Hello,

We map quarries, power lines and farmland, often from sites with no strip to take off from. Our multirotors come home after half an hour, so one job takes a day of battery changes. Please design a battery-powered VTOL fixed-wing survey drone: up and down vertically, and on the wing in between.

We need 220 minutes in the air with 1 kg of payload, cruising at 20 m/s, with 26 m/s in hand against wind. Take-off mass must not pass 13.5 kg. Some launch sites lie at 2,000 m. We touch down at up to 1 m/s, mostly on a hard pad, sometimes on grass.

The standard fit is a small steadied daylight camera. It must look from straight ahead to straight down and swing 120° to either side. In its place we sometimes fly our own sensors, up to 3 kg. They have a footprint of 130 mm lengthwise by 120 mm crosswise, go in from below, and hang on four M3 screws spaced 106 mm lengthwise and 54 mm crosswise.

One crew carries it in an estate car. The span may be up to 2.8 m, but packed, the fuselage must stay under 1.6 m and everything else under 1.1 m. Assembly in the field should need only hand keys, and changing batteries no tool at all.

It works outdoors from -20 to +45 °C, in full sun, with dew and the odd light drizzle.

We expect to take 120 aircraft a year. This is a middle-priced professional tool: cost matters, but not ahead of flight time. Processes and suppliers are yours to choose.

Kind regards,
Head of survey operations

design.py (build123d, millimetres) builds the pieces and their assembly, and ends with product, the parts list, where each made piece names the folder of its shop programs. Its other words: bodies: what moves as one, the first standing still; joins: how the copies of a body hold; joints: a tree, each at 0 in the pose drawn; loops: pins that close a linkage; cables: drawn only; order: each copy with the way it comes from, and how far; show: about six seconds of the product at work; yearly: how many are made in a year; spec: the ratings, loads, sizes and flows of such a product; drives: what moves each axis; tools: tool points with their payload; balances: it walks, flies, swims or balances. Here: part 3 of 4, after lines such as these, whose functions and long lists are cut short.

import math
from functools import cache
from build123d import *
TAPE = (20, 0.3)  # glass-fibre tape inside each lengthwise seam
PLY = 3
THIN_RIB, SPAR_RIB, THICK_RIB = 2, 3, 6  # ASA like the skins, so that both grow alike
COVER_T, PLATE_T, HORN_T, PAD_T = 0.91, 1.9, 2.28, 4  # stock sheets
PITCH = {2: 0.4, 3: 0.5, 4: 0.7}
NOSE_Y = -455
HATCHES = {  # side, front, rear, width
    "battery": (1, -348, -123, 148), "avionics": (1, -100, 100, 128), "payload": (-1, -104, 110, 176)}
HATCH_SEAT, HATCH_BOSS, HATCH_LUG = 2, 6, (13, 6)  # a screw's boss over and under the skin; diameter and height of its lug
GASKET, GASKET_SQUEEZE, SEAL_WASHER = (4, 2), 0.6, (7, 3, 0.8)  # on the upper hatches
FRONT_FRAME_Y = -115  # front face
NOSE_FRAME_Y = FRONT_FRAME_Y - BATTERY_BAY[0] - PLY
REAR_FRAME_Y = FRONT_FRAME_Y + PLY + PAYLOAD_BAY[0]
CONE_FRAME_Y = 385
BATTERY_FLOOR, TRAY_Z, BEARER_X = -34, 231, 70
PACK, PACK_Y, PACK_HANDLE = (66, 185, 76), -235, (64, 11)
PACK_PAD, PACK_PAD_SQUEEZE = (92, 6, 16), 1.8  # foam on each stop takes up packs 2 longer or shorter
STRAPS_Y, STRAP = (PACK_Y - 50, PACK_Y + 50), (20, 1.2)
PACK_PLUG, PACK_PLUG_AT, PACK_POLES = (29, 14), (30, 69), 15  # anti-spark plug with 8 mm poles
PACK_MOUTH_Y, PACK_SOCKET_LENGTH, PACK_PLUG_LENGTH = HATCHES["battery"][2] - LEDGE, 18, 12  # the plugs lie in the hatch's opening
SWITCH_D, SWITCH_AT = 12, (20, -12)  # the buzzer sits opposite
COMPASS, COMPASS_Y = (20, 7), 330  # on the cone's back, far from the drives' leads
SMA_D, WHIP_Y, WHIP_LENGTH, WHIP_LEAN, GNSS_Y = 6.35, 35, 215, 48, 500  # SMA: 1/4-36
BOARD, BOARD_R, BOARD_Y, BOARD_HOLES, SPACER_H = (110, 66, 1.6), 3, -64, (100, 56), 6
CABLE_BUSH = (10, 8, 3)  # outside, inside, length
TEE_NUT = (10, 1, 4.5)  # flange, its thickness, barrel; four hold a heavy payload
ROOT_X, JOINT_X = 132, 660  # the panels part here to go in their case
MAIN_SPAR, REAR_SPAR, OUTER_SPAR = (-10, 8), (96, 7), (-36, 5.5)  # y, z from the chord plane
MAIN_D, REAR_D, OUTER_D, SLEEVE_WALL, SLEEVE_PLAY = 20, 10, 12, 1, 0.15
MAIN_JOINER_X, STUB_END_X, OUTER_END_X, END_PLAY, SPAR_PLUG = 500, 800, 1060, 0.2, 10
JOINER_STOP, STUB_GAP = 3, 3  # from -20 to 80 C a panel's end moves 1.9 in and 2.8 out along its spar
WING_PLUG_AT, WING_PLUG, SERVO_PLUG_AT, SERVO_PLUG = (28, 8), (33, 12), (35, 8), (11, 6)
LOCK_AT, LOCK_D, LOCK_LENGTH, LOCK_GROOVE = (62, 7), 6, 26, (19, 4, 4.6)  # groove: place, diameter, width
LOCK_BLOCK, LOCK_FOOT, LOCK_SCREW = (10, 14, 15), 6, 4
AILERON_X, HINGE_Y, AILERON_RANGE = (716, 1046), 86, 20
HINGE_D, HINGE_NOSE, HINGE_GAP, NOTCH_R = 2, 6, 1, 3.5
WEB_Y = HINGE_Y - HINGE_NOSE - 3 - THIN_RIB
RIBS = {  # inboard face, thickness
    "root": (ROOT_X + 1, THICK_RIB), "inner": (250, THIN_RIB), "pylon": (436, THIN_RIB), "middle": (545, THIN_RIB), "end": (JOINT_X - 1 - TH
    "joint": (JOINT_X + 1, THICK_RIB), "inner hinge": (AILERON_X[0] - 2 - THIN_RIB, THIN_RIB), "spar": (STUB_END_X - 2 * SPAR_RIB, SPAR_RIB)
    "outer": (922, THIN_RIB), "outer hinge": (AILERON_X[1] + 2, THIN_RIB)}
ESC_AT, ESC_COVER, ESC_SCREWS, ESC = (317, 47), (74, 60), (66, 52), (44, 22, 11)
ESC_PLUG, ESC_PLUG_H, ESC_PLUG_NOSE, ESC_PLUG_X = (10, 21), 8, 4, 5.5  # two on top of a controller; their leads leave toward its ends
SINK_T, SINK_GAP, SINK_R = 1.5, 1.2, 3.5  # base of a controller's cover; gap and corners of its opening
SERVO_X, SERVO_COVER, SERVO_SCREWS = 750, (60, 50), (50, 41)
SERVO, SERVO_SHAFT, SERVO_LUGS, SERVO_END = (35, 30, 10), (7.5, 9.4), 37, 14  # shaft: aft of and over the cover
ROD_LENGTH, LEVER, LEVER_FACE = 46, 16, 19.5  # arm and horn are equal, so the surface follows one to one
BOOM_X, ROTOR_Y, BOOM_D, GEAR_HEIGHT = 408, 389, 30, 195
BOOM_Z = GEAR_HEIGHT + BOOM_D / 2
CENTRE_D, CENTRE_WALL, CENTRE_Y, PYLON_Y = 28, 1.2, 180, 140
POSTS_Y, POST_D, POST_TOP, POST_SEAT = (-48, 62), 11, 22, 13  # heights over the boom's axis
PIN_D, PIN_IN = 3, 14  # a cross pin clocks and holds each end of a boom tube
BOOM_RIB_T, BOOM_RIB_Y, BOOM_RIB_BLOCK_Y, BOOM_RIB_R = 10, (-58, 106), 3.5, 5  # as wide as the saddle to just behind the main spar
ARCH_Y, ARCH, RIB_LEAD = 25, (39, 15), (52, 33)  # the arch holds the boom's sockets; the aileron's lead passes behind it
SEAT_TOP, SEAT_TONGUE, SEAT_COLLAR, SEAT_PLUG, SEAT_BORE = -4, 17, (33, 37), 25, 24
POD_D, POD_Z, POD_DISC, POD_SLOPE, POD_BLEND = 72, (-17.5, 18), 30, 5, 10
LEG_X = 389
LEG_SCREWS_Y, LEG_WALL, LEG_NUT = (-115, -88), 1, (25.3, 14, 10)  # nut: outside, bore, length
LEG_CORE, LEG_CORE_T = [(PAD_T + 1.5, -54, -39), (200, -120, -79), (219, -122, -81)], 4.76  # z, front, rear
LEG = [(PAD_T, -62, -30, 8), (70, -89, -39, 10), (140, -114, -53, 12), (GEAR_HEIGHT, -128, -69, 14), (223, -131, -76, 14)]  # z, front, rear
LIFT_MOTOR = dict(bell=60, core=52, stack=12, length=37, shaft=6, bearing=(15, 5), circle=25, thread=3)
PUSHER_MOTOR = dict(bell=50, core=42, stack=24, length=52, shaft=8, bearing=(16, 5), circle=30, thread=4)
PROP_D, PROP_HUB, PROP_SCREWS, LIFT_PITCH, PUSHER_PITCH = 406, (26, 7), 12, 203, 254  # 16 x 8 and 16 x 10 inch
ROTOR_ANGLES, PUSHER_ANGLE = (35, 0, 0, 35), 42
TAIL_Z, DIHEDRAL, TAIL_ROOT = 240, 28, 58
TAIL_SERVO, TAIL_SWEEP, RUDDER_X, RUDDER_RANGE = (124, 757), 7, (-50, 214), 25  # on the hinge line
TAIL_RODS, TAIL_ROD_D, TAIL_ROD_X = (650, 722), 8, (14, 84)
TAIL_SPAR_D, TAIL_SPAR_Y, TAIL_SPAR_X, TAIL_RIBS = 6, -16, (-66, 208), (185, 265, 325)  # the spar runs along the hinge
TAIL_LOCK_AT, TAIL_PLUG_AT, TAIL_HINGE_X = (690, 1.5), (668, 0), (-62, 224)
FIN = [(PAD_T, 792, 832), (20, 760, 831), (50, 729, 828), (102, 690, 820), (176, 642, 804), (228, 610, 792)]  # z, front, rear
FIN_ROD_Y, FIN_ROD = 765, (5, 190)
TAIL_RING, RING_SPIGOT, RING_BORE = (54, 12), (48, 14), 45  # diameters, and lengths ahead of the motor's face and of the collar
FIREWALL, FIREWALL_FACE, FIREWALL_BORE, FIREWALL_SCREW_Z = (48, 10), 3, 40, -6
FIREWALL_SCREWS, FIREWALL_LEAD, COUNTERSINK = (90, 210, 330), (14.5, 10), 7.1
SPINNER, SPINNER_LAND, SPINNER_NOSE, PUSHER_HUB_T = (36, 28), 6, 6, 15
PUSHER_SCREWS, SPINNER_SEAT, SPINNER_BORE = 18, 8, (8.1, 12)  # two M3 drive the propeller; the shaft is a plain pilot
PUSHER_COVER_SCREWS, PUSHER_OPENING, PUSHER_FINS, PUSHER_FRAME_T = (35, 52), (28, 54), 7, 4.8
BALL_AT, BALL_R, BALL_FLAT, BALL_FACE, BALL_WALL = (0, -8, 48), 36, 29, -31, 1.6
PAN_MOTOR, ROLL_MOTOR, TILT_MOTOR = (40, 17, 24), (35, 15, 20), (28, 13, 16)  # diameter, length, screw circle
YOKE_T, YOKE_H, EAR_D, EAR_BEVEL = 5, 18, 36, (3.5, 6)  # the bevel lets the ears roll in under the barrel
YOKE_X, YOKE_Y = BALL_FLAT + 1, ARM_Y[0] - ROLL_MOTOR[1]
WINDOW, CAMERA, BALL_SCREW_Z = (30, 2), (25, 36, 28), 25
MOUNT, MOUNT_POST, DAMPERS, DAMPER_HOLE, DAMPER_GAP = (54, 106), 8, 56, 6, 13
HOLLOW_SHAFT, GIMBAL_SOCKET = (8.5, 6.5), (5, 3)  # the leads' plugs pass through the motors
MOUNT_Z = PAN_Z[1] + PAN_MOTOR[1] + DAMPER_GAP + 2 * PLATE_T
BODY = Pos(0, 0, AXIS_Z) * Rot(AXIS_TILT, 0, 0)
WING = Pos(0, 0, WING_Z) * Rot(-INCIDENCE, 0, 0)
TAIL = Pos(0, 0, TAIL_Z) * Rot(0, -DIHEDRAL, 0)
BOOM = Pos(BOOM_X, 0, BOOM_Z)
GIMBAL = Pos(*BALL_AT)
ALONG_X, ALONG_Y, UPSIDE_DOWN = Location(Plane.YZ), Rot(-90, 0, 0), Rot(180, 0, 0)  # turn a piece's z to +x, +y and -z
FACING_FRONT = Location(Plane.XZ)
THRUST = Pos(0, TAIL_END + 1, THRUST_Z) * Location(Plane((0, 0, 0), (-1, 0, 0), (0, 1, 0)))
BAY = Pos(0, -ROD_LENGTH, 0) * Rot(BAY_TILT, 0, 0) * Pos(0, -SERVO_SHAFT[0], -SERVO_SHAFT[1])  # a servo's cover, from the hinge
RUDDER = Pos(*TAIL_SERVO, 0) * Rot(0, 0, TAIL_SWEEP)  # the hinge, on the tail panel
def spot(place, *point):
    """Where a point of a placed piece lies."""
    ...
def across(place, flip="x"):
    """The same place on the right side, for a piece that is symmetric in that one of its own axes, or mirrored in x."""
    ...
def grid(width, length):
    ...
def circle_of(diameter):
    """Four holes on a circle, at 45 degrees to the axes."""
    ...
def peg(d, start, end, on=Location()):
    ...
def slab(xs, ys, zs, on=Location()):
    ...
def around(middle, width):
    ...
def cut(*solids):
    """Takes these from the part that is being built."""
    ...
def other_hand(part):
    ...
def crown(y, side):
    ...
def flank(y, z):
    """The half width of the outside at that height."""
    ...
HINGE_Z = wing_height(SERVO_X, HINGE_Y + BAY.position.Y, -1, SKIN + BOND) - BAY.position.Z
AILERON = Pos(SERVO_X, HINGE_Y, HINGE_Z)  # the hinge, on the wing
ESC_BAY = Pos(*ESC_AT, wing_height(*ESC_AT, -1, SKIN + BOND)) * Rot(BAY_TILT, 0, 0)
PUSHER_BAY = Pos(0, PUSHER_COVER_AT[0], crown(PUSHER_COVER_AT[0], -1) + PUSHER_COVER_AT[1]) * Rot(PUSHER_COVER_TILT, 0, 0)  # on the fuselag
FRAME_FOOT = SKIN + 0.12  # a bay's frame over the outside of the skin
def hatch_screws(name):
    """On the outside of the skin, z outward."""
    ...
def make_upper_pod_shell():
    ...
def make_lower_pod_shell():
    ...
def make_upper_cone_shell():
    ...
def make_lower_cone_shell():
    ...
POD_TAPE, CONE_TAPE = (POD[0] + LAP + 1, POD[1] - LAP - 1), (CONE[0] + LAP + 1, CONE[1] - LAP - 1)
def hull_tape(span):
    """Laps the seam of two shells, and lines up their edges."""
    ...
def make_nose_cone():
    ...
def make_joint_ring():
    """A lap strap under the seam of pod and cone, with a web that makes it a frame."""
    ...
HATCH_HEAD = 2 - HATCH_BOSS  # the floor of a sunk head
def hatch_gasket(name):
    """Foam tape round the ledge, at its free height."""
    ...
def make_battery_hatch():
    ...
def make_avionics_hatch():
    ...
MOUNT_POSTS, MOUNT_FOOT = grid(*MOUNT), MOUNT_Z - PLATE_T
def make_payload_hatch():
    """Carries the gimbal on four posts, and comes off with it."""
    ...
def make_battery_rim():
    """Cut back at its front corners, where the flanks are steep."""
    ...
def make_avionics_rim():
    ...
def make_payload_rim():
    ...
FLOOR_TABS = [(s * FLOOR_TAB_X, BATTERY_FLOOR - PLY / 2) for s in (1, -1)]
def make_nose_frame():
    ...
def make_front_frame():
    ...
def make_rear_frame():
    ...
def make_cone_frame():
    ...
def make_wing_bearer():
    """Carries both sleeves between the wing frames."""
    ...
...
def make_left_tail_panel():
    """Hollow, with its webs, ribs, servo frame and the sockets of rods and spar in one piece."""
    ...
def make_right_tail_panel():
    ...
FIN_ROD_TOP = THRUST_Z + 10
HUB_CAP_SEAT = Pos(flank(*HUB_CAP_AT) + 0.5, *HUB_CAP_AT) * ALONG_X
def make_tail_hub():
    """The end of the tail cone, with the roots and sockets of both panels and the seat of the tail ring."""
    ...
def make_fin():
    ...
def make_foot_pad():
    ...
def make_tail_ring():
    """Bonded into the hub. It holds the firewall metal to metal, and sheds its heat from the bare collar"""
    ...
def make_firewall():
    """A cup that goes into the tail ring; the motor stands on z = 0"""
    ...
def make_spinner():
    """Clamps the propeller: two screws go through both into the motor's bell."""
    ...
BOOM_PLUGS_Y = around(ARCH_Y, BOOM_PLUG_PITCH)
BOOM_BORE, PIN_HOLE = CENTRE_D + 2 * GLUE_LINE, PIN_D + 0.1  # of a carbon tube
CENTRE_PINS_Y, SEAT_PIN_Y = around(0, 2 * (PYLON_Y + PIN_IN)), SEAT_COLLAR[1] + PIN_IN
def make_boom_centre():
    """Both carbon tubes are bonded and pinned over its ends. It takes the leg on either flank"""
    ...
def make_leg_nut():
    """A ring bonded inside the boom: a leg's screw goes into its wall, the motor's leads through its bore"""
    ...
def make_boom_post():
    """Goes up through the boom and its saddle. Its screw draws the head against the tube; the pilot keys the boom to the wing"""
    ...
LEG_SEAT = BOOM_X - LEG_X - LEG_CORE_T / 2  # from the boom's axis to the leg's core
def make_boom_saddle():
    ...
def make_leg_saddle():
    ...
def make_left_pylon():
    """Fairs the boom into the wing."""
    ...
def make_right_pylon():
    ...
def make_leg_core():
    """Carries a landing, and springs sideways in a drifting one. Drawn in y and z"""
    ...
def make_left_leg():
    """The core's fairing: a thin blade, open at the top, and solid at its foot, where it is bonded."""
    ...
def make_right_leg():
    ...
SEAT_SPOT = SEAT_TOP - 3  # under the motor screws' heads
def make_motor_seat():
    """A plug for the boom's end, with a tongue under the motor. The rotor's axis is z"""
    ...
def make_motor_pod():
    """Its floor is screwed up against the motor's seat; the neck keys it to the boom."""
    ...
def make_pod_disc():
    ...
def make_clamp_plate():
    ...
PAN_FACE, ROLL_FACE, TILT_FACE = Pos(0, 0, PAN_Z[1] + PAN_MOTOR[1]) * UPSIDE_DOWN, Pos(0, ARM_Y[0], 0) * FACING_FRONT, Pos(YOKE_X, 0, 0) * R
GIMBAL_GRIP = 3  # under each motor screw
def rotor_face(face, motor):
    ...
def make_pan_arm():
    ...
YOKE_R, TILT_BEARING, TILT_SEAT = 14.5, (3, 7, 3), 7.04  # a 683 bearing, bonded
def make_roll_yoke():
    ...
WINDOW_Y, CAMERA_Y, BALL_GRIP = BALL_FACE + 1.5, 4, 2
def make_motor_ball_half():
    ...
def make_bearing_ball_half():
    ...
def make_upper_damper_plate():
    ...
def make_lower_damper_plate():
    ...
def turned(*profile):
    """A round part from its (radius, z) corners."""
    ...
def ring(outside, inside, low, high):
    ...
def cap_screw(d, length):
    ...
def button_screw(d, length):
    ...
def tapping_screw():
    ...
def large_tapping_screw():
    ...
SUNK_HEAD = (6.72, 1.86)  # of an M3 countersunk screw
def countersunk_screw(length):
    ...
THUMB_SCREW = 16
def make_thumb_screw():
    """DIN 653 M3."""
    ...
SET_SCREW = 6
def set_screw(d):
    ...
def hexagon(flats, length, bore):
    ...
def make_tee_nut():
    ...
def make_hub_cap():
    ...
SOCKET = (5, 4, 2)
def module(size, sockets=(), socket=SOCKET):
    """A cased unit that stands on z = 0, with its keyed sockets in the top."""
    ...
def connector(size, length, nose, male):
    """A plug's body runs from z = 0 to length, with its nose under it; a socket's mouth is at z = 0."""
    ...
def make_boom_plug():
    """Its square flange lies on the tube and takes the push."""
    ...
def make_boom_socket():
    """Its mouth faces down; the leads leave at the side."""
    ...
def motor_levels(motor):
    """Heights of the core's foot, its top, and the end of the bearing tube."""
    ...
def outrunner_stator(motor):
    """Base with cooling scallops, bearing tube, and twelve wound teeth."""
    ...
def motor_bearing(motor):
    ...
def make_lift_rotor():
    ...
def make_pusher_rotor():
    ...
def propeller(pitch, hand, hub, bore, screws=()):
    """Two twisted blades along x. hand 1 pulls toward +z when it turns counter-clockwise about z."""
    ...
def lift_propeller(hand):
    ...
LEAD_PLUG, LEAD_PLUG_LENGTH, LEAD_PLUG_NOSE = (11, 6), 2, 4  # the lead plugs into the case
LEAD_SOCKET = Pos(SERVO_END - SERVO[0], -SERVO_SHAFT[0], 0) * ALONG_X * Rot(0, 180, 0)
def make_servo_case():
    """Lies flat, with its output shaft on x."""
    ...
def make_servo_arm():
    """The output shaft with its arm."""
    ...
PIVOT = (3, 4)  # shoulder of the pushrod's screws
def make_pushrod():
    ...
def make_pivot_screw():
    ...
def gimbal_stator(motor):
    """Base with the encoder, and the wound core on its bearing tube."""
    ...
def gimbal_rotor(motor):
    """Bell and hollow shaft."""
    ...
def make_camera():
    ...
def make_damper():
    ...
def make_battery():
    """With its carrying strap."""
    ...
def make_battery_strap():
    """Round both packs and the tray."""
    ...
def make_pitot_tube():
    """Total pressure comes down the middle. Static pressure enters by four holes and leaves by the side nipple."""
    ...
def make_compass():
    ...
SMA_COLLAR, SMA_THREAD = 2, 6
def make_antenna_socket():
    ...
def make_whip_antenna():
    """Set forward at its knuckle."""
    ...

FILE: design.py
def make_gnss_antenna():
    return turned((SMA_D / 2, 0), (7, 0), (10, 5), (10, 36), (8, 41), (4, 43), (0, 43), (0, SMA_THREAD + 1), (SMA_D / 2, SMA_THREAD + 1))


def make_safety_switch():
    return turned((0, -16), (SWITCH_D / 2, -16), (SWITCH_D / 2, 0), (8, 0), (7, 1.5), (4.5, 1.5), (4.5, 3), (0, 3))


def make_buzzer():
    return turned((0, -16), (SWITCH_D / 2, -16), (SWITCH_D / 2, 0), (7.5, 0), (7, 1.5), (1.5, 1.5), (1.5, -2), (0, -2))


def bush(hole, bore, low, high):
    return ring(hole - 0.05, bore, low, high)


def make_cable_bush():
    return bush(*CABLE_BUSH[:2], -CABLE_BUSH[2], 0)


# ================================================================ where everything lies
def pair(place, flip="x"):
    return [place, across(place, flip)]


def controls(place, flip="x"):
    """At the hinges of both ailerons and both ruddervators."""
    return pair(WING * AILERON * place, flip) + pair(TAIL * RUDDER * place, flip)


def copies(piece, places):
    return [place * piece for place in places]


def each(places, inner):
    return [place * at for place in places for at in inner]


def at_rib(name):
    x, thickness = RIBS[name]
    return pair(WING * Pos(x + thickness / 2, 0, 0) * ALONG_X, "z")


def tube(d, wall, length):
    return ring(d, d - 2 * wall, 0, length)


def stick(d, length):
    return turned((0, 0), (d / 2, 0), (d / 2, length), (0, length))


def sleeve(d, length):
    return ring(d + 2 * SLEEVE_WALL, d + SLEEVE_PLAY, 0, length)


def boom_tube():
    with BuildPart() as p:
        add(ring(BOOM_D, BOOM_BORE, 0, BOOM_TUBE))
        cut(*[peg(PIN_HOLE, (-20, 0, z), (20, 0, z)) for z in (PIN_IN, BOOM_TUBE - PIN_IN)])
    return p.part


def on_wing(x, at):
    return WING * Pos(x, *at) * ALONG_X


def on_tail(x, at):
    return TAIL * Pos(x, *at) * ALONG_X


INBOARD = Rot(0, 180, 0)
REAR_END_X = BOOM_X + BOOM_RIB_T / 2
MAIN_SPAR_LENGTH, REAR_SPAR_LENGTH, STUB_X = JOINT_X - ROOT_X - 3, REAR_END_X + SPAR_PLUG - ROOT_X, MAIN_JOINER_X + JOINER_STOP + STUB_GAP
BOOM_TUBE = ROTOR_Y - SEAT_COLLAR[1] - PYLON_Y
TAIL_SPAR_LENGTH = TAIL_SPAR_X[1] - TAIL_SPAR_X[0] - 3  # its end has room to slide
ROTORS = ["front left rotor", "front right rotor", "rear left rotor", "rear right rotor"]
PODS = [Pos(x, y, BOOM_Z) * Rot(0, 0, 180 * (y > 0)) for y in (-ROTOR_Y, ROTOR_Y) for x in (BOOM_X, -BOOM_X)]
MOTORS = [Pos(pod.position) * Pos(0, 0, SEAT_TOP) for pod in PODS]
BELLS = [motor * Rot(0, 0, angle) for motor, angle in zip(MOTORS, ROTOR_ANGLES)]
PROPS = [bell * Pos(0, 0, LIFT_MOTOR["length"]) for bell in BELLS]
PUSHER_BELL = THRUST * Rot(0, 0, -PUSHER_ANGLE)
LOCKS = [(WING, ROOT_X, LOCK_AT, 0), (WING, JOINT_X, LOCK_AT, 180), (TAIL, TAIL_ROOT, TAIL_LOCK_AT, 180)]
LOCK_PINS = [p for frame, x, at, _ in LOCKS for p in pair(frame * Pos(x + LOCK_IN, *at) * ALONG_X * INBOARD)]
LOCK_BLOCKS = [p for frame, x, at, turn in LOCKS for p in pair(frame * Pos(x - LOCK_OUT, *at) * Rot(turn, 0, 0))]
HATCH_SCREWS = {name: [BODY * at for at in hatch_screws(name)] for name in HATCHES}
ON_WASHER = [Pos(0, 0, HATCH_SEAT + SEAL_WASHER[2])]
ANTENNAS = [BODY * Pos(0, y, crown(y, 1) + 1) for y in (WHIP_Y, GNSS_Y)]
COMPASS_SEAT = BODY * Pos(0, COMPASS_Y, crown(COMPASS_Y, 1) + 0.8)
PITOT = BODY * Pos(0, NOSE_Y, 0) * FACING_FRONT
SWITCH_SEAT = BODY * Pos(flank(*SWITCH_AT) + 0.8, *SWITCH_AT) * ALONG_X
BATTERY_PLUGS = [BODY * Pos(x, PACK_MOUTH_Y, PACK_PLUG_AT[1]) * FACING_FRONT for x in (PACK_PLUG_AT[0], -PACK_PLUG_AT[0])]
ESCS = [p for y in around(0, ESC[1] + 1) for p in pair(WING * ESC_BAY * Pos(0, y, FRAME_FOOT))]
SINKS = [*[(bay, ESC_SCREWS) for bay in pair(WING * ESC_BAY)], (BODY * PUSHER_BAY, PUSHER_COVER_SCREWS)]
PUSHER_ESC = BODY * PUSHER_BAY * Pos(0, 0, FRAME_FOOT) * Rot(0, 0, 90)
MOTOR_PLUGS, FEED_PLUGS = ([esc * Pos(s * end * ESC_PLUG_X, 0, ESC[2]) for esc, s in zip([*ESCS, PUSHER_ESC], (1, -1, 1, -1, 1))] for end in (1, -1))
BOOM_PLUGS = [p for y in BOOM_PLUGS_Y for p in pair(BOOM * Pos(0, y, 0))]
LEG_NUTS = [pair(BOOM * Pos(0, y, 0), "y")[side] for side in (0, 1) for y in LEG_SCREWS_Y]
LEG_SADDLES = [pair(BOOM * Pos(0, y, 0) * Rot(0, -90, 0))[side] for side in (0, 1) for y in LEG_SCREWS_Y]
POSTS = each(pair(BOOM), [Pos(0, y, 0) for y in POSTS_Y])
BOOM_PINS = each(pair(BOOM), [Pos(-BOOM_D / 2, y, 0) * ALONG_X for y in (*CENTRE_PINS_Y, *around(0, 2 * (ROTOR_Y - SEAT_PIN_Y)))])
FIREWALL_HEADS = [THRUST * Rot(0, 0, angle) * Pos((TAIL_RING[0] - COUNTERSINK + SUNK_HEAD[0]) / 2, 0, FIREWALL_SCREW_Z) * ALONG_X for angle in FIREWALL_SCREWS]
SERVOS = controls(BAY * Pos(0, *SERVO_SHAFT), "z")
SPINNER_AT = PUSHER_BELL * Pos(0, 0, PUSHER_MOTOR["length"] + PUSHER_HUB_T)
TRAY = Pos(0, 0, TRAY_Z)
BOARD_AT = TRAY * Pos(0, BOARD_Y, SPACER_H)
AUTOPILOT_PAD, AUTOPILOT_Y, REGULATOR, LENGTHWISE = (40, 30, 4), 28, (32, 16, 9), Rot(0, 0, 90)
IN_OUT = {"in": (11, 0), "out": (-11, 0)}
UNITS = {  # place, size and sockets
    "Autopilot": (TRAY * Pos(0, AUTOPILOT_Y, AUTOPILOT_PAD[2]), (54, 39, 16), {
        "airspeed": (-14, -15), "board": (-7, -15), "power": (-22, -12), "right wing": (-22, 0), "left wing": (22, 0), "switch": (22, 7), "gimbal": (22, 14), "servo rail": (14, 7),
        "radio": (-22, 8), "buzzer": (14, 0), "pusher": (-14, 7), "right tail": (-7, 7), "left tail": (7, 7), "receiver": (-3, 0), "GNSS": (3, 15), "compass": (-14, 15)}),
    "Autopilot regulator": (TRAY * Pos(-51, 11, 0) * Rot(0, 0, 180), REGULATOR, IN_OUT),
    "Servo regulator": (TRAY * Pos(38, 70, 0) * LENGTHWISE, REGULATOR, IN_OUT),
    "Payload regulator": (TRAY * Pos(58, 70, 0) * LENGTHWISE, REGULATOR, {**IN_OUT, "radio": (-3, 0)}),
    "Video radio": (TRAY * Pos(-53, 63, 0), (30, 50, 14), {"data": (0, -18), "antenna": (0, 18), "video": (-6, 7), "power": (8, -2)}),
    "GNSS receiver": (TRAY * Pos(0, 75, 0), (44, 22, 10), {"data": (3, -5), "antenna": (16, 5)}),
    "Control receiver": (TRAY * Pos(-3, 56, 0), (26, 8, 14), {"data": (0, 0)}),
    "Airspeed sensor": (BODY * Pos(0, NOSE_FRAME_Y + PLY, -17) * ALONG_Y, (24, 17, 9), {"data": (0, 0)}),
    "Gimbal controller": (GIMBAL * Pos(0, 30, MOUNT_Z), (40, 40, 19), {
        "power": (14, 12), "data": (14, 4), "video": (-14, 12), "pan": (-14, -12), "roll": (-6, -12), "tilt": (6, -12), "camera": (0, -5)})}


def cased(name):
    place, size, sockets = UNITS[name]
    return place * module(size, sockets.values(), GIMBAL_SOCKET if name == "Gimbal controller" else SOCKET)


GIMBAL_MOTORS = {"Pan": (PAN_FACE, PAN_MOTOR), "Roll": (ROLL_FACE, ROLL_MOTOR), "Tilt": (TILT_FACE, TILT_MOTOR)}


def gimbal_screws(name, rotor, grip=GIMBAL_GRIP):
    face, motor = GIMBAL_MOTORS[name]
    return [GIMBAL * (rotor_face(face, motor) if rotor else face) * Pos(x, y, -grip) * UPSIDE_DOWN for x, y in circle_of(motor[2])]


def make_speed_controller():
    with BuildPart() as p:
        add(slab(around(0, ESC[0]), around(0, ESC[1]), (0, ESC[2])))
        cut(*[slab(around(x, ESC_PLUG[0] - 2.9), around(0, ESC_PLUG[1] - 2.9), (ESC[2] - ESC_PLUG_NOSE - 0.1, ESC[2])) for x in (ESC_PLUG_X, -ESC_PLUG_X)])  # sockets
    return p.part


if __name__ == "__main__":
    assembly = Compound(children=[
        BODY * make_lower_pod_shell(),  # Lower pod shell-1
        BODY * make_upper_pod_shell(),  # Upper pod shell-1
        BODY * make_lower_cone_shell(),  # Lower cone shell-1
        BODY * make_upper_cone_shell(),  # Upper cone shell-1
        BODY * hull_tape(POD_TAPE),  # Left pod tape-1
        BODY * other_hand(hull_tape(POD_TAPE)),  # Right pod tape-1
        BODY * hull_tape(CONE_TAPE),  # Left cone tape-1
        BODY * other_hand(hull_tape(CONE_TAPE)),  # Right cone tape-1
        BODY * make_nose_cone(),  # Nose cone-1
        BODY * make_joint_ring(),  # Joint ring-1
        BODY * make_tail_hub(),  # Tail hub-1
        *copies(make_hub_cap(), pair(BODY * HUB_CAP_SEAT)),  # Hub cap
        BODY * make_battery_hatch(),  # Battery hatch-1
        BODY * make_avionics_hatch(),  # Avionics hatch-1
        BODY * make_payload_hatch(),  # Payload hatch-1
        BODY * make_battery_rim(),  # Battery rim-1
        BODY * make_avionics_rim(),  # Avionics rim-1
        BODY * make_payload_rim(),  # Payload rim-1
        BODY * hatch_gasket("battery"),  # Battery gasket-1
        BODY * hatch_gasket("avionics"),  # Avionics gasket-1
        *copies(ring(*SEAL_WASHER[:2], 0, SEAL_WASHER[2]), each(HATCH_SCREWS["battery"] + HATCH_SCREWS["avionics"], [Pos(0, 0, HATCH_SEAT)])),  # Sealing washer
        *copies(make_thumb_screw(), each(HATCH_SCREWS["battery"], ON_WASHER)),  # Thumb screw
        *copies(button_screw(3, 16), each(HATCH_SCREWS["avionics"], ON_WASHER)),  # Avionics hatch screw
        *copies(cap_screw(3, 10), each(HATCH_SCREWS["payload"], [Pos(0, 0, HATCH_HEAD)])),  # Payload hatch screw
        *copies(hexagon(5.5, 2.4, 3), each(sum(HATCH_SCREWS.values(), []), [Pos(0, 0, -HATCH_BOSS - HATCH_LUG[1])])),  # Hatch nut
        BODY * Pos(0, NOSE_FRAME_Y + PLY / 2, 0) * FACING_FRONT * make_nose_frame(),  # Nose frame-1
        BODY * Pos(0, FRONT_FRAME_Y + PLY / 2, 0) * FACING_FRONT * make_front_frame(),  # Front frame-1
        BODY * Pos(0, REAR_FRAME_Y + PLY / 2, 0) * FACING_FRONT * make_rear_frame(),  # Rear frame-1
        BODY * Pos(0, CONE_FRAME_Y + PLY / 2, 0) * FACING_FRONT * make_cone_frame(),  # Cone frame-1
        *copies(make_wing_bearer(), pair(BODY * Pos(BEARER_X + PLY / 2, 0, 0) * ALONG_X, "z")),  # Wing bearer
        TRAY * Pos(0, 0, -PLY / 2) * make_avionics_tray(),  # Avionics tray-1
        *copies(make_tee_nut(), [TRAY * Pos(x, y, 0) for x, y in MOUNT_SCREWS]),  # Payload nut
        BODY * Pos(0, 0, BATTERY_FLOOR - PLY / 2) * make_battery_tray(),  # Battery tray-1

        *copies(make_battery_keel(), [BODY * Pos(x, 0, BATTERY_FLOOR - PLY) * ALONG_X for x, _ in FLOOR_TABS]),  # Battery keel
        *copies(make_battery_stop(), [BODY * Pos(0, y, BATTERY_FLOOR) * FACING_FRONT for y in STOPS_Y]),  # Battery stop
        *copies(module(PACK_PAD), [BODY * Pos(0, y + s * (PLY + PACK_PAD[1]) / 2, BATTERY_FLOOR + 2) for y, s in zip(STOPS_Y, (1, -1))]),  # Battery pad
        *copies(make_battery(), pair(BODY * Pos(STRAP_X - PACK[0] / 2, PACK_Y, BATTERY_FLOOR))),  # Battery
        *copies(make_battery_strap(), [BODY * Pos(0, y, BATTERY_FLOOR) for y in STRAPS_Y]),  # Battery strap
        *copies(connector(PACK_PLUG, PACK_SOCKET_LENGTH, 8, False), BATTERY_PLUGS),  # Battery socket
        *copies(connector(PACK_PLUG, PACK_PLUG_LENGTH, 8, True), BATTERY_PLUGS),  # Battery plug
        BOARD_AT * make_distribution_board(),  # Distribution board-1
        *copies(ring(6, 3.2, 0, SPACER_H), [TRAY * Pos(x, y, 0) for x, y in BOARD_SCREWS]),  # Board spacer
        *copies(cap_screw(3, 14), [TRAY * Pos(x, y, SPACER_H + BOARD[2]) for x, y in BOARD_SCREWS]),  # Board screw
        *copies(hexagon(5.5, 2.4, 3), [TRAY * Pos(x, y, -PLY - 2.4) for x, y in BOARD_SCREWS]),  # Board nut
        TRAY * Pos(0, AUTOPILOT_Y, 0) * module(AUTOPILOT_PAD),  # Autopilot pad-1
        cased("Autopilot"),  # Autopilot-1
        cased("Autopilot regulator"),  # Autopilot regulator-1
        cased("Servo regulator"),  # Servo regulator-1
        cased("Payload regulator"),  # Payload regulator-1
        cased("Video radio"),  # Video radio-1
        cased("GNSS receiver"),  # GNSS receiver-1
        cased("Control receiver"),  # Control receiver-1
        cased("Airspeed sensor"),  # Airspeed sensor-1
        PITOT * make_pitot_tube(),  # Pitot tube-1
        COMPASS_SEAT * make_compass(),  # Compass-1
        *copies(make_antenna_socket(), ANTENNAS),  # Antenna socket
        ANTENNAS[0] * Pos(0, 0, SMA_COLLAR) * make_whip_antenna(),  # Whip antenna-1
        ANTENNAS[1] * Pos(0, 0, SMA_COLLAR) * make_gnss_antenna(),  # GNSS antenna-1
        SWITCH_SEAT * make_safety_switch(),  # Safety switch-1
        across(SWITCH_SEAT) * make_buzzer(),  # Buzzer-1

        on_wing(-ROOT_X, MAIN_SPAR) * sleeve(MAIN_D, 2 * ROOT_X),  # Main centre sleeve-1
        on_wing(-ROOT_X, REAR_SPAR) * sleeve(REAR_D, 2 * ROOT_X),  # Rear centre sleeve-1
        on_wing(-MAIN_JOINER_X, MAIN_SPAR) * tube(MAIN_D, 2, 2 * MAIN_JOINER_X),  # Main joiner-1
        on_wing(-REAR_END_X, REAR_SPAR) * tube(REAR_D, 1, 2 * REAR_END_X),  # Rear joiner-1
        WING * make_left_root_fairing(),  # Left root fairing-1
        WING * make_right_root_fairing(),  # Right root fairing-1
        WING * make_left_inner_upper_skin(),  # Left inner upper skin-1
        WING * make_left_inner_lower_skin(),  # Left inner lower skin-1
        WING * make_left_outer_upper_skin(),  # Left outer upper skin-1
        WING * make_left_outer_lower_skin(),  # Left outer lower skin-1
        WING * make_right_inner_upper_skin(),  # Right inner upper skin-1
        WING * make_right_inner_lower_skin(),  # Right inner lower skin-1
        WING * make_right_outer_upper_skin(),  # Right outer upper skin-1
        WING * make_right_outer_lower_skin(),  # Right outer lower skin-1
        WING * wing_tape(INNER_TAPE),  # Left inner tape-1
        WING * wing_tape(OUTER_TAPE),  # Left outer tape-1
        WING * other_hand(wing_tape(INNER_TAPE)),  # Right inner tape-1
        WING * other_hand(wing_tape(OUTER_TAPE)),  # Right outer tape-1
        WING * make_left_wing_tip(),  # Left wing tip-1
        WING * make_right_wing_tip(),  # Right wing tip-1
        *copies(sleeve(MAIN_D, MAIN_SPAR_LENGTH), pair(on_wing(ROOT_X + 1, MAIN_SPAR))),  # Main spar
        *copies(sleeve(REAR_D, REAR_SPAR_LENGTH), pair(on_wing(ROOT_X + 1, REAR_SPAR))),  # Rear spar
        *copies(stick(REAR_D, SPAR_PLUG), pair(on_wing(REAR_END_X + END_PLAY, REAR_SPAR))),  # Spar plug
        *copies(tube(MAIN_D, 1, STUB_END_X - STUB_X), pair(on_wing(STUB_X, MAIN_SPAR))),  # Stub spar
        *copies(tube(MAIN_D, 2, JOINER_STOP), pair(on_wing(MAIN_JOINER_X + END_PLAY, MAIN_SPAR))),  # Joiner stop
        *copies(tube(OUTER_D, 1, OUTER_END_X - JOINT_X - 1), pair(on_wing(JOINT_X + 1, OUTER_SPAR))),  # Outer spar
        *copies(make_root_rib(), at_rib("root")),  # Root rib
        *copies(make_inner_rib(), at_rib("inner")),  # Inner rib
        *copies(make_pylon_rib(), at_rib("pylon")),  # Pylon rib
        *copies(make_middle_rib(), at_rib("middle")),  # Middle rib
        *copies(make_end_rib(), at_rib("end")),  # End rib
        *copies(make_joint_rib(), at_rib("joint")),  # Joint rib
        *copies(make_inner_hinge_rib(), at_rib("inner hinge")),  # Inner hinge rib
        *copies(make_spar_rib(), at_rib("spar")),  # Spar rib
        *copies(make_outer_rib(), at_rib("outer")),  # Outer rib
        *copies(make_outer_hinge_rib(), at_rib("outer hinge")),  # Outer hinge rib
        *copies(make_aileron_web(), pair(WING * Pos(0, WEB_Y + THIN_RIB / 2, 0) * FACING_FRONT, "z")),  # Aileron web
        *copies(make_boom_rib(), pair(Pos(BOOM_X, 0, 0) * ALONG_X, "z")),  # Boom rib
        *copies(bush(*CABLE_BUSH[:2], *around(0, BOOM_RIB_T)), pair(BOOM * Pos(0, *RIB_LEAD) * ALONG_X)),  # Rib bush
        *copies(make_lock_pin(), LOCK_PINS),  # Lock pin
        *copies(make_lock_block(), LOCK_BLOCKS),  # Lock block
        *copies(set_screw(LOCK_SCREW), each(LOCK_BLOCKS, [Pos(0, 0, LOCK_GROOVE[1] / 2 + SET_SCREW)])),  # Lock screw
        *copies(connector(WING_PLUG, 12, 6, False), pair(on_wing(ROOT_X, WING_PLUG_AT))),  # Wing socket
        *copies(connector(WING_PLUG, 12, 6, True), pair(on_wing(ROOT_X + 0.2, WING_PLUG_AT))),  # Wing plug
        *copies(connector(SERVO_PLUG, 10, 5, False), pair(on_wing(JOINT_X, SERVO_PLUG_AT)) + pair(on_tail(TAIL_ROOT, TAIL_PLUG_AT))),  # Servo socket
        *copies(connector(SERVO_PLUG, 10, 5, True), pair(on_wing(JOINT_X + 0.2, SERVO_PLUG_AT)) + pair(on_tail(TAIL_ROOT + 0.2, TAIL_PLUG_AT))),  # Servo plug
        *copies(make_controller_frame(), pair(WING * ESC_BAY)),  # Controller frame
        *copies(make_controller_cover(), pair(WING * ESC_BAY * Pos(0, 0, FRAME_FOOT))),  # Controller cover
        BODY * PUSHER_BAY * make_pusher_frame(),  # Pusher frame-1
        BODY * PUSHER_BAY * Pos(0, 0, FRAME_FOOT) * make_pusher_cover(),  # Pusher cover-1
        *copies(tapping_screw(), [bay * Pos(x, y, FRAME_FOOT - SINK_T) * UPSIDE_DOWN for bay, screws in SINKS for x, y in grid(*screws)]),  # Controller cover screw
        *copies(make_speed_controller(), ESCS),  # Lift controller
        PUSHER_ESC * make_speed_controller(),  # Pusher controller-1
        *copies(connector(ESC_PLUG, ESC_PLUG_H, ESC_PLUG_NOSE, True), FEED_PLUGS),  # Feed plug
        *copies(connector(ESC_PLUG, ESC_PLUG_H, ESC_PLUG_NOSE, True), MOTOR_PLUGS),  # Motor plug
        *copies(make_boom_socket(), BOOM_PLUGS),  # Boom socket

        WING * AILERON * make_left_aileron(),  # Left aileron-1
        across(WING * AILERON) * make_right_aileron(),  # Right aileron-1
        TAIL * RUDDER * make_left_ruddervator(),  # Left ruddervator-1
        across(TAIL * RUDDER) * make_right_ruddervator(),  # Right ruddervator-1
        *copies(stick(HINGE_D, AILERON_X[1] - AILERON_X[0] + 14), pair(on_wing(AILERON_X[0] - 7, (HINGE_Y, HINGE_Z)))),  # Aileron hinge rod
        *copies(stick(HINGE_D, TAIL_HINGE_X[1] - TAIL_HINGE_X[0]), pair(TAIL * RUDDER * Pos(TAIL_HINGE_X[0], 0, 0) * ALONG_X)),  # Tail hinge rod
        *copies(make_servo_frame(), pair(WING * AILERON * BAY)),  # Servo frame
        *copies(make_servo_case(), SERVOS),  # Servo
        *copies(connector(LEAD_PLUG, LEAD_PLUG_LENGTH, LEAD_PLUG_NOSE, True), each(SERVOS, [LEAD_SOCKET])),  # Servo lead plug
        *copies(make_servo_arm(), controls(Pos(0, -ROD_LENGTH, 0), "y")),  # Servo arm
        *copies(tapping_screw(), each(controls(BAY), [Pos(0, y, LUG_TOP - 2) * UPSIDE_DOWN for y in around(0, SERVO_LUGS)])),  # Servo screw
        *copies(make_servo_cover(), controls(BAY * Pos(0, 0, FRAME_FOOT - COVER_T / 2), "z")),  # Servo cover
        *copies(tapping_screw(), each(controls(BAY), [Pos(x, y, FRAME_FOOT - COVER_T) * UPSIDE_DOWN for x, y in grid(*SERVO_SCREWS)])),  # Servo cover screw
        *copies(make_control_horn(), controls(Pos(HORN_X, 0, 0) * ALONG_X, "z")),  # Control horn
        *copies(make_pushrod(), controls(Pos(LEVER_FACE + PIVOT[1] / 2, 0, -LEVER))),  # Pushrod
        *copies(make_pivot_screw(), [p for y in (-ROD_LENGTH, 0) for p in controls(Pos(LEVER_FACE + PIVOT[1], y, -LEVER) * ALONG_X)]),  # Pivot screw

        TAIL * make_left_tail_panel(),  # Left tail panel-1
        across(TAIL) * make_right_tail_panel(),  # Right tail panel-1
        *copies(tube(TAIL_ROD_D, 1, TAIL_ROD_X[1] - TAIL_ROD_X[0]), [p for y in TAIL_RODS for p in pair(on_tail(TAIL_ROD_X[0], (y, 0)))]),  # Tail rod
        *copies(tube(TAIL_SPAR_D, 1, TAIL_SPAR_LENGTH), pair(TAIL * RUDDER * Pos(TAIL_SPAR_X[0], TAIL_SPAR_Y, 0) * ALONG_X)),  # Tail spar
        Location() * make_fin(),  # Fin-1
        Pos(0, FIN_ROD_Y, FIN_ROD_TOP - FIN_ROD[1]) * stick(*FIN_ROD),  # Fin rod-1
        *copies(make_foot_pad(), [*pair(Pos(LEG_X, sum(LEG[0][1:3]) / 2, PAD_T / 2)), Pos(0, sum(FIN[0][1:]) / 2, PAD_T / 2)]),  # Foot pad
        THRUST * make_tail_ring(),  # Tail ring-1
        THRUST * make_firewall(),  # Firewall-1
        *copies(countersunk_screw(8), FIREWALL_HEADS),  # Firewall screw
        THRUST * outrunner_stator(PUSHER_MOTOR),  # Pusher stator-1
        PUSHER_BELL * make_pusher_rotor(),  # Pusher rotor-1
        *copies(motor_bearing(PUSHER_MOTOR), [THRUST * Pos(0, 0, z) for z in (2, motor_levels(PUSHER_MOTOR)[2] - 5)]),  # Pusher bearing
        *copies(cap_screw(4, 8), [THRUST * Pos(x, y, -FIREWALL_FACE) * UPSIDE_DOWN for x, y in circle_of(PUSHER_MOTOR["circle"])]),  # Pusher screw
        PUSHER_BELL * Pos(0, 0, PUSHER_MOTOR["length"]) * propeller(PUSHER_PITCH, 1, PUSHER_HUB_T, PUSHER_MOTOR["shaft"] + 0.05, around(0, PUSHER_SCREWS)),  # Pusher propeller-1
        SPINNER_AT * make_spinner(),  # Spinner-1
        *copies(cap_screw(3, 30), [SPINNER_AT * Pos(x, 0, SPINNER_SEAT) for x in around(0, PUSHER_SCREWS)]),  # Spinner screw

        *copies(make_boom_centre(), pair(BOOM)),  # Boom centre
        *copies(make_boom_post(), POSTS),  # Boom post
        *copies(make_boom_saddle(), POSTS),  # Boom saddle
        *copies(cap_screw(4, 25), each(POSTS, [Pos(0, 0, POST_SEAT) * UPSIDE_DOWN])),  # Boom screw
        *copies(make_boom_plug(), BOOM_PLUGS),  # Boom plug
        BOOM * make_left_pylon(),  # Left pylon-1
        across(BOOM) * make_right_pylon(),  # Right pylon-1
        *copies(boom_tube(), pair(BOOM * Pos(0, -PYLON_Y, 0) * FACING_FRONT)),  # Front boom tube
        *copies(boom_tube(), pair(BOOM * Pos(0, PYLON_Y, 0) * ALONG_Y)),  # Rear boom tube
        *copies(stick(PIN_D, BOOM_D), BOOM_PINS),  # Boom pin
        Location() * make_left_leg(),  # Left leg-1
        Location() * make_right_leg(),  # Right leg-1
        *copies(make_leg_core(), pair(Pos(LEG_X, 0, 0) * ALONG_X, "z")),  # Leg core
        *copies(make_leg_saddle(), LEG_SADDLES),  # Leg saddle
        *copies(make_leg_nut(), LEG_NUTS),  # Leg nut
        *copies(bush(LEG_NUT[1], LEG_NUT[1] - 2, *around(0, LEG_NUT[2])), each(LEG_NUTS, [ALONG_Y])),  # Boom bush
        *copies(button_screw(4, 14), each(LEG_SADDLES, [Pos(0, 0, LEG_SEAT + LEG_CORE_T)])),  # Leg screw
        *copies(make_motor_seat(), PODS),  # Motor seat
        *copies(pod := make_motor_pod(), PODS[:2]),  # Front pod
        *copies(pod, PODS[2:]),  # Rear pod
        *copies(make_pod_disc(), each(PODS, [Pos(0, 0, POD_Z[0] + COVER_T / 2)])),  # Pod disc
        *copies(button_screw(3, 10), each(PODS, [Pos(0, 0, POD_Z[0]) * UPSIDE_DOWN])),  # Pod screw
        *copies(outrunner_stator(LIFT_MOTOR), MOTORS),  # Lift stator
        *copies(make_lift_rotor(), BELLS),  # Lift rotor
        *copies(motor_bearing(LIFT_MOTOR), each(MOTORS, [Pos(0, 0, z) for z in (2, motor_levels(LIFT_MOTOR)[2] - 5)])),  # Lift bearing
        *copies(cap_screw(3, 8), each(PODS, [Pos(x, y, SEAT_SPOT) * UPSIDE_DOWN for x, y in circle_of(LIFT_MOTOR["circle"])])),  # Motor screw
        *copies(lift_propeller(-1), PROPS[::3]),  # Clockwise propeller
        *copies(lift_propeller(1), PROPS[1:3]),  # Counter-clockwise propeller
        *copies(make_clamp_plate(), each(PROPS, [Pos(0, 0, PROP_HUB[1] + HORN_T / 2)])),  # Clamp plate
        *copies(cap_screw(3, 14), each(PROPS, [Pos(x, 0, PROP_HUB[1] + HORN_T) for x in around(0, PROP_SCREWS)])),  # Propeller screw

        *copies(large_tapping_screw(), [GIMBAL * Pos(x, y, MOUNT_Z) for x, y in MOUNT_POSTS]),  # Mount screw
        GIMBAL * Pos(0, 0, MOUNT_Z - PLATE_T / 2) * make_upper_damper_plate(),  # Upper damper plate-1
        GIMBAL * Pos(0, 0, PAN_FACE.position.Z + PLATE_T / 2) * make_lower_damper_plate(),  # Lower damper plate-1
        *copies(make_damper(), [GIMBAL * Pos(x, y, MOUNT_Z - PLATE_T - DAMPER_GAP / 2) for x, y in grid(DAMPERS, DAMPERS)]),  # Damper
        *copies(make_cable_bush(), [THRUST * Pos(FIREWALL_LEAD[0], 0, 0), *[GIMBAL * Pos(0, 0, z) for z in (MOUNT_Z + 0.5, PAN_FACE.position.Z + CABLE_BUSH[2])]]),  # Cable bush
        cased("Gimbal controller"),  # Gimbal controller-1
        GIMBAL * PAN_FACE * gimbal_stator(PAN_MOTOR),  # Pan stator-1
        GIMBAL * PAN_FACE * gimbal_rotor(PAN_MOTOR),  # Pan rotor-1
        GIMBAL * ROLL_FACE * gimbal_stator(ROLL_MOTOR),  # Roll stator-1
        GIMBAL * ROLL_FACE * gimbal_rotor(ROLL_MOTOR),  # Roll rotor-1
        GIMBAL * TILT_FACE * gimbal_stator(TILT_MOTOR),  # Tilt stator-1
        GIMBAL * TILT_FACE * gimbal_rotor(TILT_MOTOR),  # Tilt rotor-1
        *copies(cap_screw(2, 5), gimbal_screws("Pan", False, PLATE_T) + gimbal_screws("Tilt", True, BALL_GRIP)),  # Short gimbal screw
        *copies(cap_screw(2, 6), gimbal_screws("Pan", True) + gimbal_screws("Roll", False) + gimbal_screws("Roll", True) + gimbal_screws("Tilt", False)),  # Gimbal screw
        GIMBAL * make_pan_arm(),  # Pan arm-1
        GIMBAL * make_roll_yoke(),  # Roll yoke-1
        GIMBAL * make_motor_ball_half(),  # Motor ball half-1
        GIMBAL * make_bearing_ball_half(),  # Bearing ball half-1
        *copies(tapping_screw(), [GIMBAL * Pos(-BALL_GRIP, 0, z) * ALONG_X * INBOARD for z in (BALL_SCREW_Z, -BALL_SCREW_Z)]),  # Ball screw
        GIMBAL * make_camera(),  # Camera-1
        GIMBAL * Pos(0, WINDOW_Y, 0) * ALONG_Y * stick(*WINDOW),  # Camera window-1
        GIMBAL * Pos(-BALL_FLAT, 0, 0) * ALONG_X * ring(TILT_BEARING[1], 4.3, 0, TILT_BEARING[2]),  # Tilt bearing outer ring-1
        GIMBAL * Pos(-BALL_FLAT, 0, 0) * ALONG_X * ring(4.3, TILT_BEARING[0], 0, TILT_BEARING[2]),  # Tilt bearing inner ring-1
        GIMBAL * Pos(-YOKE_X - YOKE_T, 0, 0) * ALONG_X * stick(TILT_BEARING[0], 10),  # Tilt pin-1
    ])


# ================================================================ the product
SIDES = (("Left", "left", 1, 1), ("Right", "right", 2, -1))  # name, word, copy number, sign of x
X, Y, Z = Vector(1, 0, 0), Vector(0, 1, 0), Vector(0, 0, 1)
ORANGE, BLACK, GREY = "#e8780c paint", "#17120e paint", "#55585c paint"


def some(name, count, block=0):
    """The copies of that block of count."""
    return [f"{name}-{block * count + k + 1}" for k in range(count)]


def way(place, axis):
    return list(spot(place, *axis) - place.position)


def made(material, finish, *names, **more):
    return {name: {"folder": name.lower().replace(" ", "_"), "material": material, "finish": finish, **more} for name in names}


def sided(*names):
    return [f"{side} {name}" for name in names for side in ("Left", "Right")]


def unit(name, grams, finish="black plastic", **more):
    return {"bought": name, "grams": grams, "finish": finish, **more}


def carbon(outside, inside, length, finish="#1c1c1e plastic", how=""):
    """Roll-wrapped tube or pultruded rod, cut to length, at 1.55 g/cm3."""
    name = f"carbon fibre tube {outside:g} x {inside:g} x {length:g}" if inside else f"carbon fibre rod {outside:g} x {length:g}"
    return unit(name + how, round(math.pi / 4 * (outside**2 - inside**2) * length * 1.55e-3, 1), finish, material="carbon fibre")


def carbon_sleeve(d, length):
    return carbon(d + 2 * SLEEVE_WALL, d + SLEEVE_PLAY, length, how=", wing sleeve wound on a ground mandrel, bore +0.05")


def carbon_joiner(d, wall, length):
    return carbon(d, d - 2 * wall, length, how=", wing joiner, ground outside to h8")


def glass_tape(span):
    """Laid in epoxy, at 1.8 g/cm3."""
    length = round(span[1] - span[0])
    return unit(f"glass fibre tape {TAPE[0]} x {TAPE[1]} x {length}", round(TAPE[0] * TAPE[1] * length * 1.8e-3, 1), "white plastic", material="glass fibre", flexible=True)


def foam(name, grams):
    return unit(f"self-adhesive closed-cell EPDM foam {name}", grams, "black foam", material="foam")


def thread(d, start, end, male=False, pitch=None):
    return {"male": male, "d": d, "pitch": pitch or PITCH[d], "from": list(start), "to": list(end)}


def tapped(d, circle, z0, z1):
    return [thread(d, (x, y, z0), (x, y, z1)) for x, y in circle_of(circle)]


def gimbal_motor(name, title, grams):
    d, length, circle = GIMBAL_MOTORS[name][1]
    title = f"brushless gimbal motor {title} 12 V, hollow shaft, magnetic encoder"
    return {f"{name} stator": unit(title, 0.6 * grams, "black anodised aluminium", material="aluminium", threads=tapped(2, circle, 0, 4)),
            f"{name} rotor": unit(title, 0.4 * grams, "black anodised aluminium", material="aluminium", threads=tapped(2, circle, length, length - 3.7))}


LIFT, PUSHER = "brushless outrunner motor 5212, 220 rpm/V, 44.4 V 1500 W", "brushless outrunner motor 4224, 230 rpm/V, 44.4 V 1200 W"
SERVO_NAME = "wing servo 30 x 10 x 35, 7.4 V 1.0 N m, metal gears, position sensor, plug-in lead"
SMA = dict(d=SMA_D, pitch=0.706)
ALLOY, BRIGHT = "aluminium 6061-T6", "anodised aluminium"
pieces = {
    # the resin is a tough grade for 120 C, cured in the oven, as black paint reaches 85 C in the sun
    **made("ASA", ORANGE, "Lower pod shell", "Upper pod shell", *sided("inner upper skin", "inner lower skin")),
    **made("ASA", BLACK, "Lower cone shell", "Upper cone shell", *sided("outer upper skin", "outer lower skin")),
    **made("resin", ORANGE, "Nose cone", "Battery hatch", "Avionics hatch", "Payload hatch", *sided("root fairing", "wing tip", "pylon", "leg")),
    **made("resin", BLACK, "Tail hub", "Fin", *sided("aileron", "ruddervator", "tail panel")),
    **made("ASA", ORANGE, "Front pod", folder="motor_pod"), **made("ASA", BLACK, "Rear pod", folder="motor_pod"),
    **made("resin", "dark grey plastic", "Joint ring", "Battery rim", "Avionics rim", "Payload rim", "Servo frame"),
    **made("ASA", "dark grey plastic", "Controller frame", "Pusher frame", *[f"{name.capitalize()} rib" for name in RIBS], "Aileron web"),
    **made("PETG", GREY, "Pan arm", "Roll yoke", "Motor ball half", "Bearing ball half"),
    **made("plywood", "plywood", "Nose frame", "Front frame", "Rear frame", "Cone frame", "Wing bearer", "Avionics tray", "Battery tray", "Battery keel", "Battery stop"),
    **made(ALLOY, BRIGHT, "Boom rib", "Lock block", "Boom centre", "Boom post", "Boom saddle", "Leg saddle", "Leg nut", "Motor seat", "Firewall"),
    **made(ALLOY, "#6a6c70 anodised aluminium", "Servo cover", "Pod disc", "Spinner"),
    **made("aluminium 6063-T6", "#6a6c70 anodised aluminium", "Controller cover", "Pusher cover"),
    **made(ALLOY, "black anodised aluminium", "Tail ring", "Control horn", "Clamp plate", "Upper damper plate", "Lower damper plate"),
    **made("aluminium 7075-T6", BRIGHT, "Lock pin", "Leg core"),
    **made("rubber EPDM", "black rubber", "Foot pad"),
    **made("FR4", "green", "Distribution board"),

    "Main centre sleeve": carbon_sleeve(MAIN_D, 2 * ROOT_X), "Rear centre sleeve": carbon_sleeve(REAR_D, 2 * ROOT_X),
    "Main joiner": carbon_joiner(MAIN_D, 2, 2 * MAIN_JOINER_X), "Rear joiner": carbon_joiner(REAR_D, 1, 2 * REAR_END_X),
    "Main spar": carbon_sleeve(MAIN_D, MAIN_SPAR_LENGTH), "Rear spar": carbon_sleeve(REAR_D, REAR_SPAR_LENGTH), "Spar plug": carbon(REAR_D, 0, SPAR_PLUG),
    "Stub spar": carbon_joiner(MAIN_D, 1, STUB_END_X - STUB_X), "Outer spar": carbon(OUTER_D, OUTER_D - 2, OUTER_END_X - JOINT_X - 1),
    **{f"{end} boom tube": carbon(BOOM_D, BOOM_BORE, BOOM_TUBE, paint, f", cut and cross-drilled {PIN_HOLE:g} in one plane, {PIN_IN} from each end") for end, paint in (("Front", ORANGE), ("Rear", BLACK))},
    "Boom pin": unit(f"glass fibre rod {PIN_D} x {BOOM_D}", 0.4, "white plastic", material="glass fibre"),
    "Aileron hinge rod": carbon(HINGE_D, 0, AILERON_X[1] - AILERON_X[0] + 14), "Tail hinge rod": carbon(HINGE_D, 0, TAIL_HINGE_X[1] - TAIL_HINGE_X[0]),
    "Tail rod": carbon(TAIL_ROD_D, TAIL_ROD_D - 2, TAIL_ROD_X[1] - TAIL_ROD_X[0]), "Tail spar": carbon(TAIL_SPAR_D, TAIL_SPAR_D - 2, TAIL_SPAR_LENGTH), "Fin rod": carbon(FIN_ROD[0], 0, FIN_ROD[1]),
    **{name: glass_tape(span) for seam, span in (("pod", POD_TAPE), ("cone", CONE_TAPE), ("inner", INNER_TAPE), ("outer", OUTER_TAPE)) for name in sided(f"{seam} tape")},
    "Battery gasket": foam("tape 4 x 2 x 690", 1), "Avionics gasket": foam("tape 4 x 2 x 600", 0.8),
    "Battery pad": foam("pad 92 x 16 x 6", 1.3), "Joiner stop": carbon(MAIN_D, MAIN_D - 4, JOINER_STOP),
    "Hub cap": unit("blind grommet 20 for a 16 hole", 1, "#55585c rubber", material="rubber EPDM"),

    "Lift stator": unit(LIFT, 140, "copper", material="aluminium", threads=tapped(3, LIFT_MOTOR["circle"], 0, 6)),
    "Lift rotor": unit(LIFT, 100, "#55585c anodised aluminium", material="aluminium",
                       threads=[thread(3, (x, 0, LIFT_MOTOR["length"]), (x, 0, LIFT_MOTOR["length"] - 7)) for x in around(0, PROP_SCREWS)]),
    "Lift bearing": unit(LIFT, 4, "steel", material="stainless steel"),  # 696 ZZ
    "Pusher stator": unit(PUSHER, 190, "copper", material="aluminium", threads=tapped(4, PUSHER_MOTOR["circle"], 0, 6)),
    "Pusher rotor": unit(PUSHER, 120, "black anodised aluminium", material="aluminium",
                         threads=[thread(3, (x, 0, PUSHER_MOTOR["length"]), (x, 0, PUSHER_MOTOR["length"] - 9)) for x in around(0, PUSHER_SCREWS)]),
    "Pusher bearing": unit(PUSHER, 4, "steel", material="stainless steel"),  # 688 ZZ
    "Clockwise propeller": unit("carbon propeller 16 x 8 CW", 28, "#77797c plastic", material="carbon fibre"),
    "Counter-clockwise propeller": unit("carbon propeller 16 x 8 CCW", 28, "#77797c plastic", material="carbon fibre"),
    "Pusher propeller": unit("carbon propeller 16 x 10, two screws 18 apart", 40, "#3c3e42 plastic", material="carbon fibre"),
    "Servo": unit(SERVO_NAME, 30, "#c0281e anodised aluminium", material="aluminium"),
    "Servo arm": unit(SERVO_NAME, 4, BRIGHT, material="aluminium", threads=[thread(2, (LEVER_FACE, 0, -LEVER), (LEVER_FACE - 2.5, 0, -LEVER))]),
    "Pushrod": unit("M2 pushrod with two rod ends, 46 between centres", 3, "steel", material="stainless steel"),
    "Pivot screw": unit("shoulder screw 3 x 4, M2, thread lock", 0.6, "steel", material="stainless steel", threads=[thread(2, (0, 0, -PIVOT[1]), (0, 0, -PIVOT[1] - 2.5), True)]),
    **gimbal_motor("Pan", "3508", 75), **gimbal_motor("Roll", "2806", 50), **gimbal_motor("Tilt", "2204", 28),
    "Camera": unit("daylight zoom camera module 12 V 2 W", 60), "Camera window": unit("glass window 30 x 2", 3.5, "clear", material="glass"),
    "Gimbal controller": unit("gimbal controller with video encoder, recorder and Ethernet port 12 V 5 W", 45, BRIGHT),
    "Damper": unit("silicone gimbal damper ball", 1.8, "black rubber", material="silicone"),
    "Tilt bearing outer ring": {"bought": "BEARING 683"}, "Tilt bearing inner ring": {"bought": "BEARING 683"}, "Tilt pin": {"bought": "ISO2338 3x10"},

    "Battery": unit("lithium battery pack 6S 22.2 V 25 Ah with protection, thermistor and carrying strap", 2200, "#2b4f8e plastic"),
    "Battery strap": unit("hook-and-loop strap 20 wide", 9, "black fabric", material="fabric", flexible=True),

    "Battery socket": unit("anti-spark socket, two 8 mm poles, 170 A", 16, "yellow plastic"), "Battery plug": unit("plug, two 8 mm poles, 170 A", 14, "yellow plastic"),
    "Wing socket": unit("hybrid socket, 2 poles 80 A and 5 signal poles", 12), "Wing plug": unit("hybrid plug, 2 poles 80 A and 5 signal poles", 12),
    "Servo socket": unit("3-pole servo socket 3 A", 1), "Servo plug": unit("3-pole servo plug 3 A", 1), "Servo lead plug": unit("3-pole latching plug 3 A", 0.3),
    "Feed plug": unit("hybrid plug, 2 poles 45 A and 2 signal poles", 4, "yellow plastic"), "Motor plug": unit("flat 3-pole plug 45 A", 4, "yellow plastic"),
    "Boom socket": unit("angled 3-pole socket 45 A", 5, "yellow plastic"), "Boom plug": unit("round keyed 3-pole plug 45 A with flange and floating contacts", 5, "yellow plastic"),
    **{f"{name} controller": unit("brushless speed controller 12S 44.4 V 60 A, cooled through its aluminium base", 45) for name in ("Lift", "Pusher")},
    "Autopilot": unit("autopilot with gyroscopes, accelerometers and barometer, 5 V 2.5 W", 42, "#d8d8d8 plastic"),
    "Autopilot pad": unit("self-adhesive damping foam pad 40 x 30 x 4", 1, "grey foam", material="foam"),
    "Autopilot regulator": unit("step-down regulator 60 V to 5 V 3 A", 14), "Servo regulator": unit("step-down regulator 60 V to 7.4 V 8 A", 18),
    "Payload regulator": unit("step-down regulator 60 V to 12 V 3 A", 14),
    "Video radio": unit("video and telemetry radio 900 MHz 20 Mbit/s, Ethernet and serial, 12 V 6 W", 45, BRIGHT),
    "Compass": unit("sealed external compass I2C 5 V", 6), "GNSS receiver": unit("RTK GNSS receiver 5 V 0.7 W", 22),
    "Control receiver": unit("radio control receiver 2.4 GHz 5 V with built-in antenna", 6), "Buzzer": unit("panel piezo buzzer 12 mm, 5 V", 3),
    "Airspeed sensor": unit("differential pressure sensor I2C 5 V", 5), "Pitot tube": unit("pitot-static tube 6 x 83", 6, BRIGHT, material="aluminium"),
    "Safety switch": unit("sealed push button 12 mm with LED, safety switch 5 V", 6, "steel"),
    "Antenna socket": unit("SMA bulkhead socket", 3, "brass", material="brass", threads=[thread(start=(0, 0, SMA_COLLAR + SMA_THREAD), end=(0, 0, SMA_COLLAR), male=True, **SMA)]),
    "Whip antenna": unit("whip antenna 900 MHz with knuckle, SMA", 16, "#b4b6ba plastic", threads=[thread(start=(0, 0, 0), end=(0, 0, SMA_THREAD + 1), **SMA)]),
    "GNSS antenna": unit("helical GNSS antenna, SMA", 18, "#b4b6ba plastic", threads=[thread(start=(0, 0, 0), end=(0, 0, SMA_THREAD + 1), **SMA)]),
    "Cable bush": unit("nylon bush 10 x 8 x 3", 0.1, "white plastic", material="PA6"),
    "Rib bush": unit("nylon bush 10 x 8 x 10", 0.3, "white plastic", material="PA6"), "Boom bush": unit("nylon bush 14 x 12 x 10", 0.5, "white plastic", material="PA6"),
    "Payload nut": unit("flanged nut insert M3, 10 x 4.5 x 3", 0.8, "steel", material="stainless steel", threads=[thread(3, (0, 0, -PLY), (0, 0, TEE_NUT[1]))]),
    "Sealing washer": unit("nylon sealing washer 7 x 3 x 0.8", 0.03, "white plastic", material="PA6"),
    "Thumb screw": unit("knurled thumb screw DIN 653 M3 x 16, nylon patch", 3, "steel", material="stainless steel", threads=[thread(3, (0, 0, -THUMB_SCREW), (0, 0, 0), True)]),
    "Board spacer": unit("nylon spacer 6 x 3.2 x 6", 0.2, "white plastic", material="PA6"),
    **{name: {"bought": size, "material": "stainless steel"} for size, names in {
        # set with thread lock
        "ISO4762 M3x8": ["Motor screw"], "ISO4762 M3x14": ["Propeller screw", "Board screw"], "ISO4762 M4x8": ["Pusher screw"], "ISO10642 M3x8": ["Firewall screw"], "ISO4762 M3x30": ["Spinner screw"],
        # with a nylon locking patch, as they are undone in use or lie in plastic that thread lock would craze
        "ISO4762 M2x5": ["Short gimbal screw"], "ISO4762 M2x6": ["Gimbal screw"], "ISO4762 M3x10": ["Payload hatch screw"], "ISO4762 M4x25": ["Boom screw"],
        "ISO7380 M3x10": ["Pod screw"], "ISO7380 M3x16": ["Avionics hatch screw"], "ISO7380 M4x14": ["Leg screw"], "ISO4026 M4x6": ["Lock screw"],
        # plain
        "ISO4032 M3": ["Hatch nut", "Board nut"], "TAPPING 2.9x9.5": ["Mount screw"],
        "TAPPING 2.2x6.5": ["Controller cover screw", "Servo screw", "Servo cover screw", "Ball screw"]}.items() for name in names},
}

# ---------------------------------------------------------------- what moves
LIFT_PROPS = ["Clockwise propeller-1", "Counter-clockwise propeller-1", "Counter-clockwise propeller-2", "Clockwise propeller-2"]
SURFACES = [(f"{word} {name}", f"{side} {name}-1", reach) for name, reach in (("aileron", AILERON_RANGE), ("ruddervator", RUDDER_RANGE)) for side, word, _, _ in SIDES]
bodies = {"airframe": ["Lower pod shell-1"]}
joints, drives, loops = [], [], []


def hinge(name, on, place, axis, reach=None):
    joints.append({"name": name, "type": "hinge", "on": on, "moves": name, "at": list(place.position), "axis": way(place, axis), **({"range": [-reach, reach]} if reach else {})})


def drive(joint, fixed, moving, rated, peak, speed):
    drives.append({"joint": joint, "by": [fixed, moving], "rated": rated, "peak": peak, "speed": speed, "brake": False})


for k, name in enumerate(ROTORS):
    bodies[name] = [f"Lift rotor-{k + 1}", LIFT_PROPS[k], f"Clamp plate-{k + 1}", *some("Propeller screw", 2, k)]
    hinge(name, "airframe", PROPS[k], Z)
    drive(name, f"Lift stator-{k + 1}", f"Lift rotor-{k + 1}", 1.0, 1.5, 8000 * 6)
bodies["pusher"] = ["Pusher rotor-1", "Pusher propeller-1", "Spinner-1", *some("Spinner screw", 2)]
hinge("pusher", "airframe", THRUST, Z)
drive("pusher", "Pusher stator-1", "Pusher rotor-1", 0.8, 1.2, 8000 * 6)
for k, (name, surface, reach) in enumerate(SURFACES):
    bodies[f"{name} servo"] = [f"Servo arm-{k + 1}", f"Pivot screw-{k + 1}"]
    bodies[f"{name} pushrod"] = [f"Pushrod-{k + 1}"]
    bodies[name] = [surface, f"Control horn-{k + 1}", f"Pivot screw-{k + 5}"]
    hinge(f"{name} servo", "airframe", controls(Pos(LEVER_FACE, -ROD_LENGTH, 0))[k], X, reach)
    hinge(f"{name} pushrod", f"{name} servo", controls(Pos(LEVER_FACE + 2, -ROD_LENGTH, -LEVER))[k], X, reach)
    hinge(name, "airframe", controls(Location())[k], X, reach)
    eye = controls(Pos(LEVER_FACE + 2, 0, -LEVER))[k]
    loops.append({"between": [f"{name} pushrod", name], "at": list(eye.position), "axis": way(eye, X)})
    drive(f"{name} servo", f"Servo-{k + 1}", f"Servo arm-{k + 1}", 0.6, 1.0, 400)
bodies["gimbal pan"] = ["Pan rotor-1", "Pan arm-1", "Roll stator-1", *some("Gimbal screw", 8)]
bodies["gimbal roll"] = ["Roll rotor-1", "Roll yoke-1", "Tilt stator-1", "Tilt pin-1", "Tilt bearing inner ring-1", *some("Gimbal screw", 8, 1)]
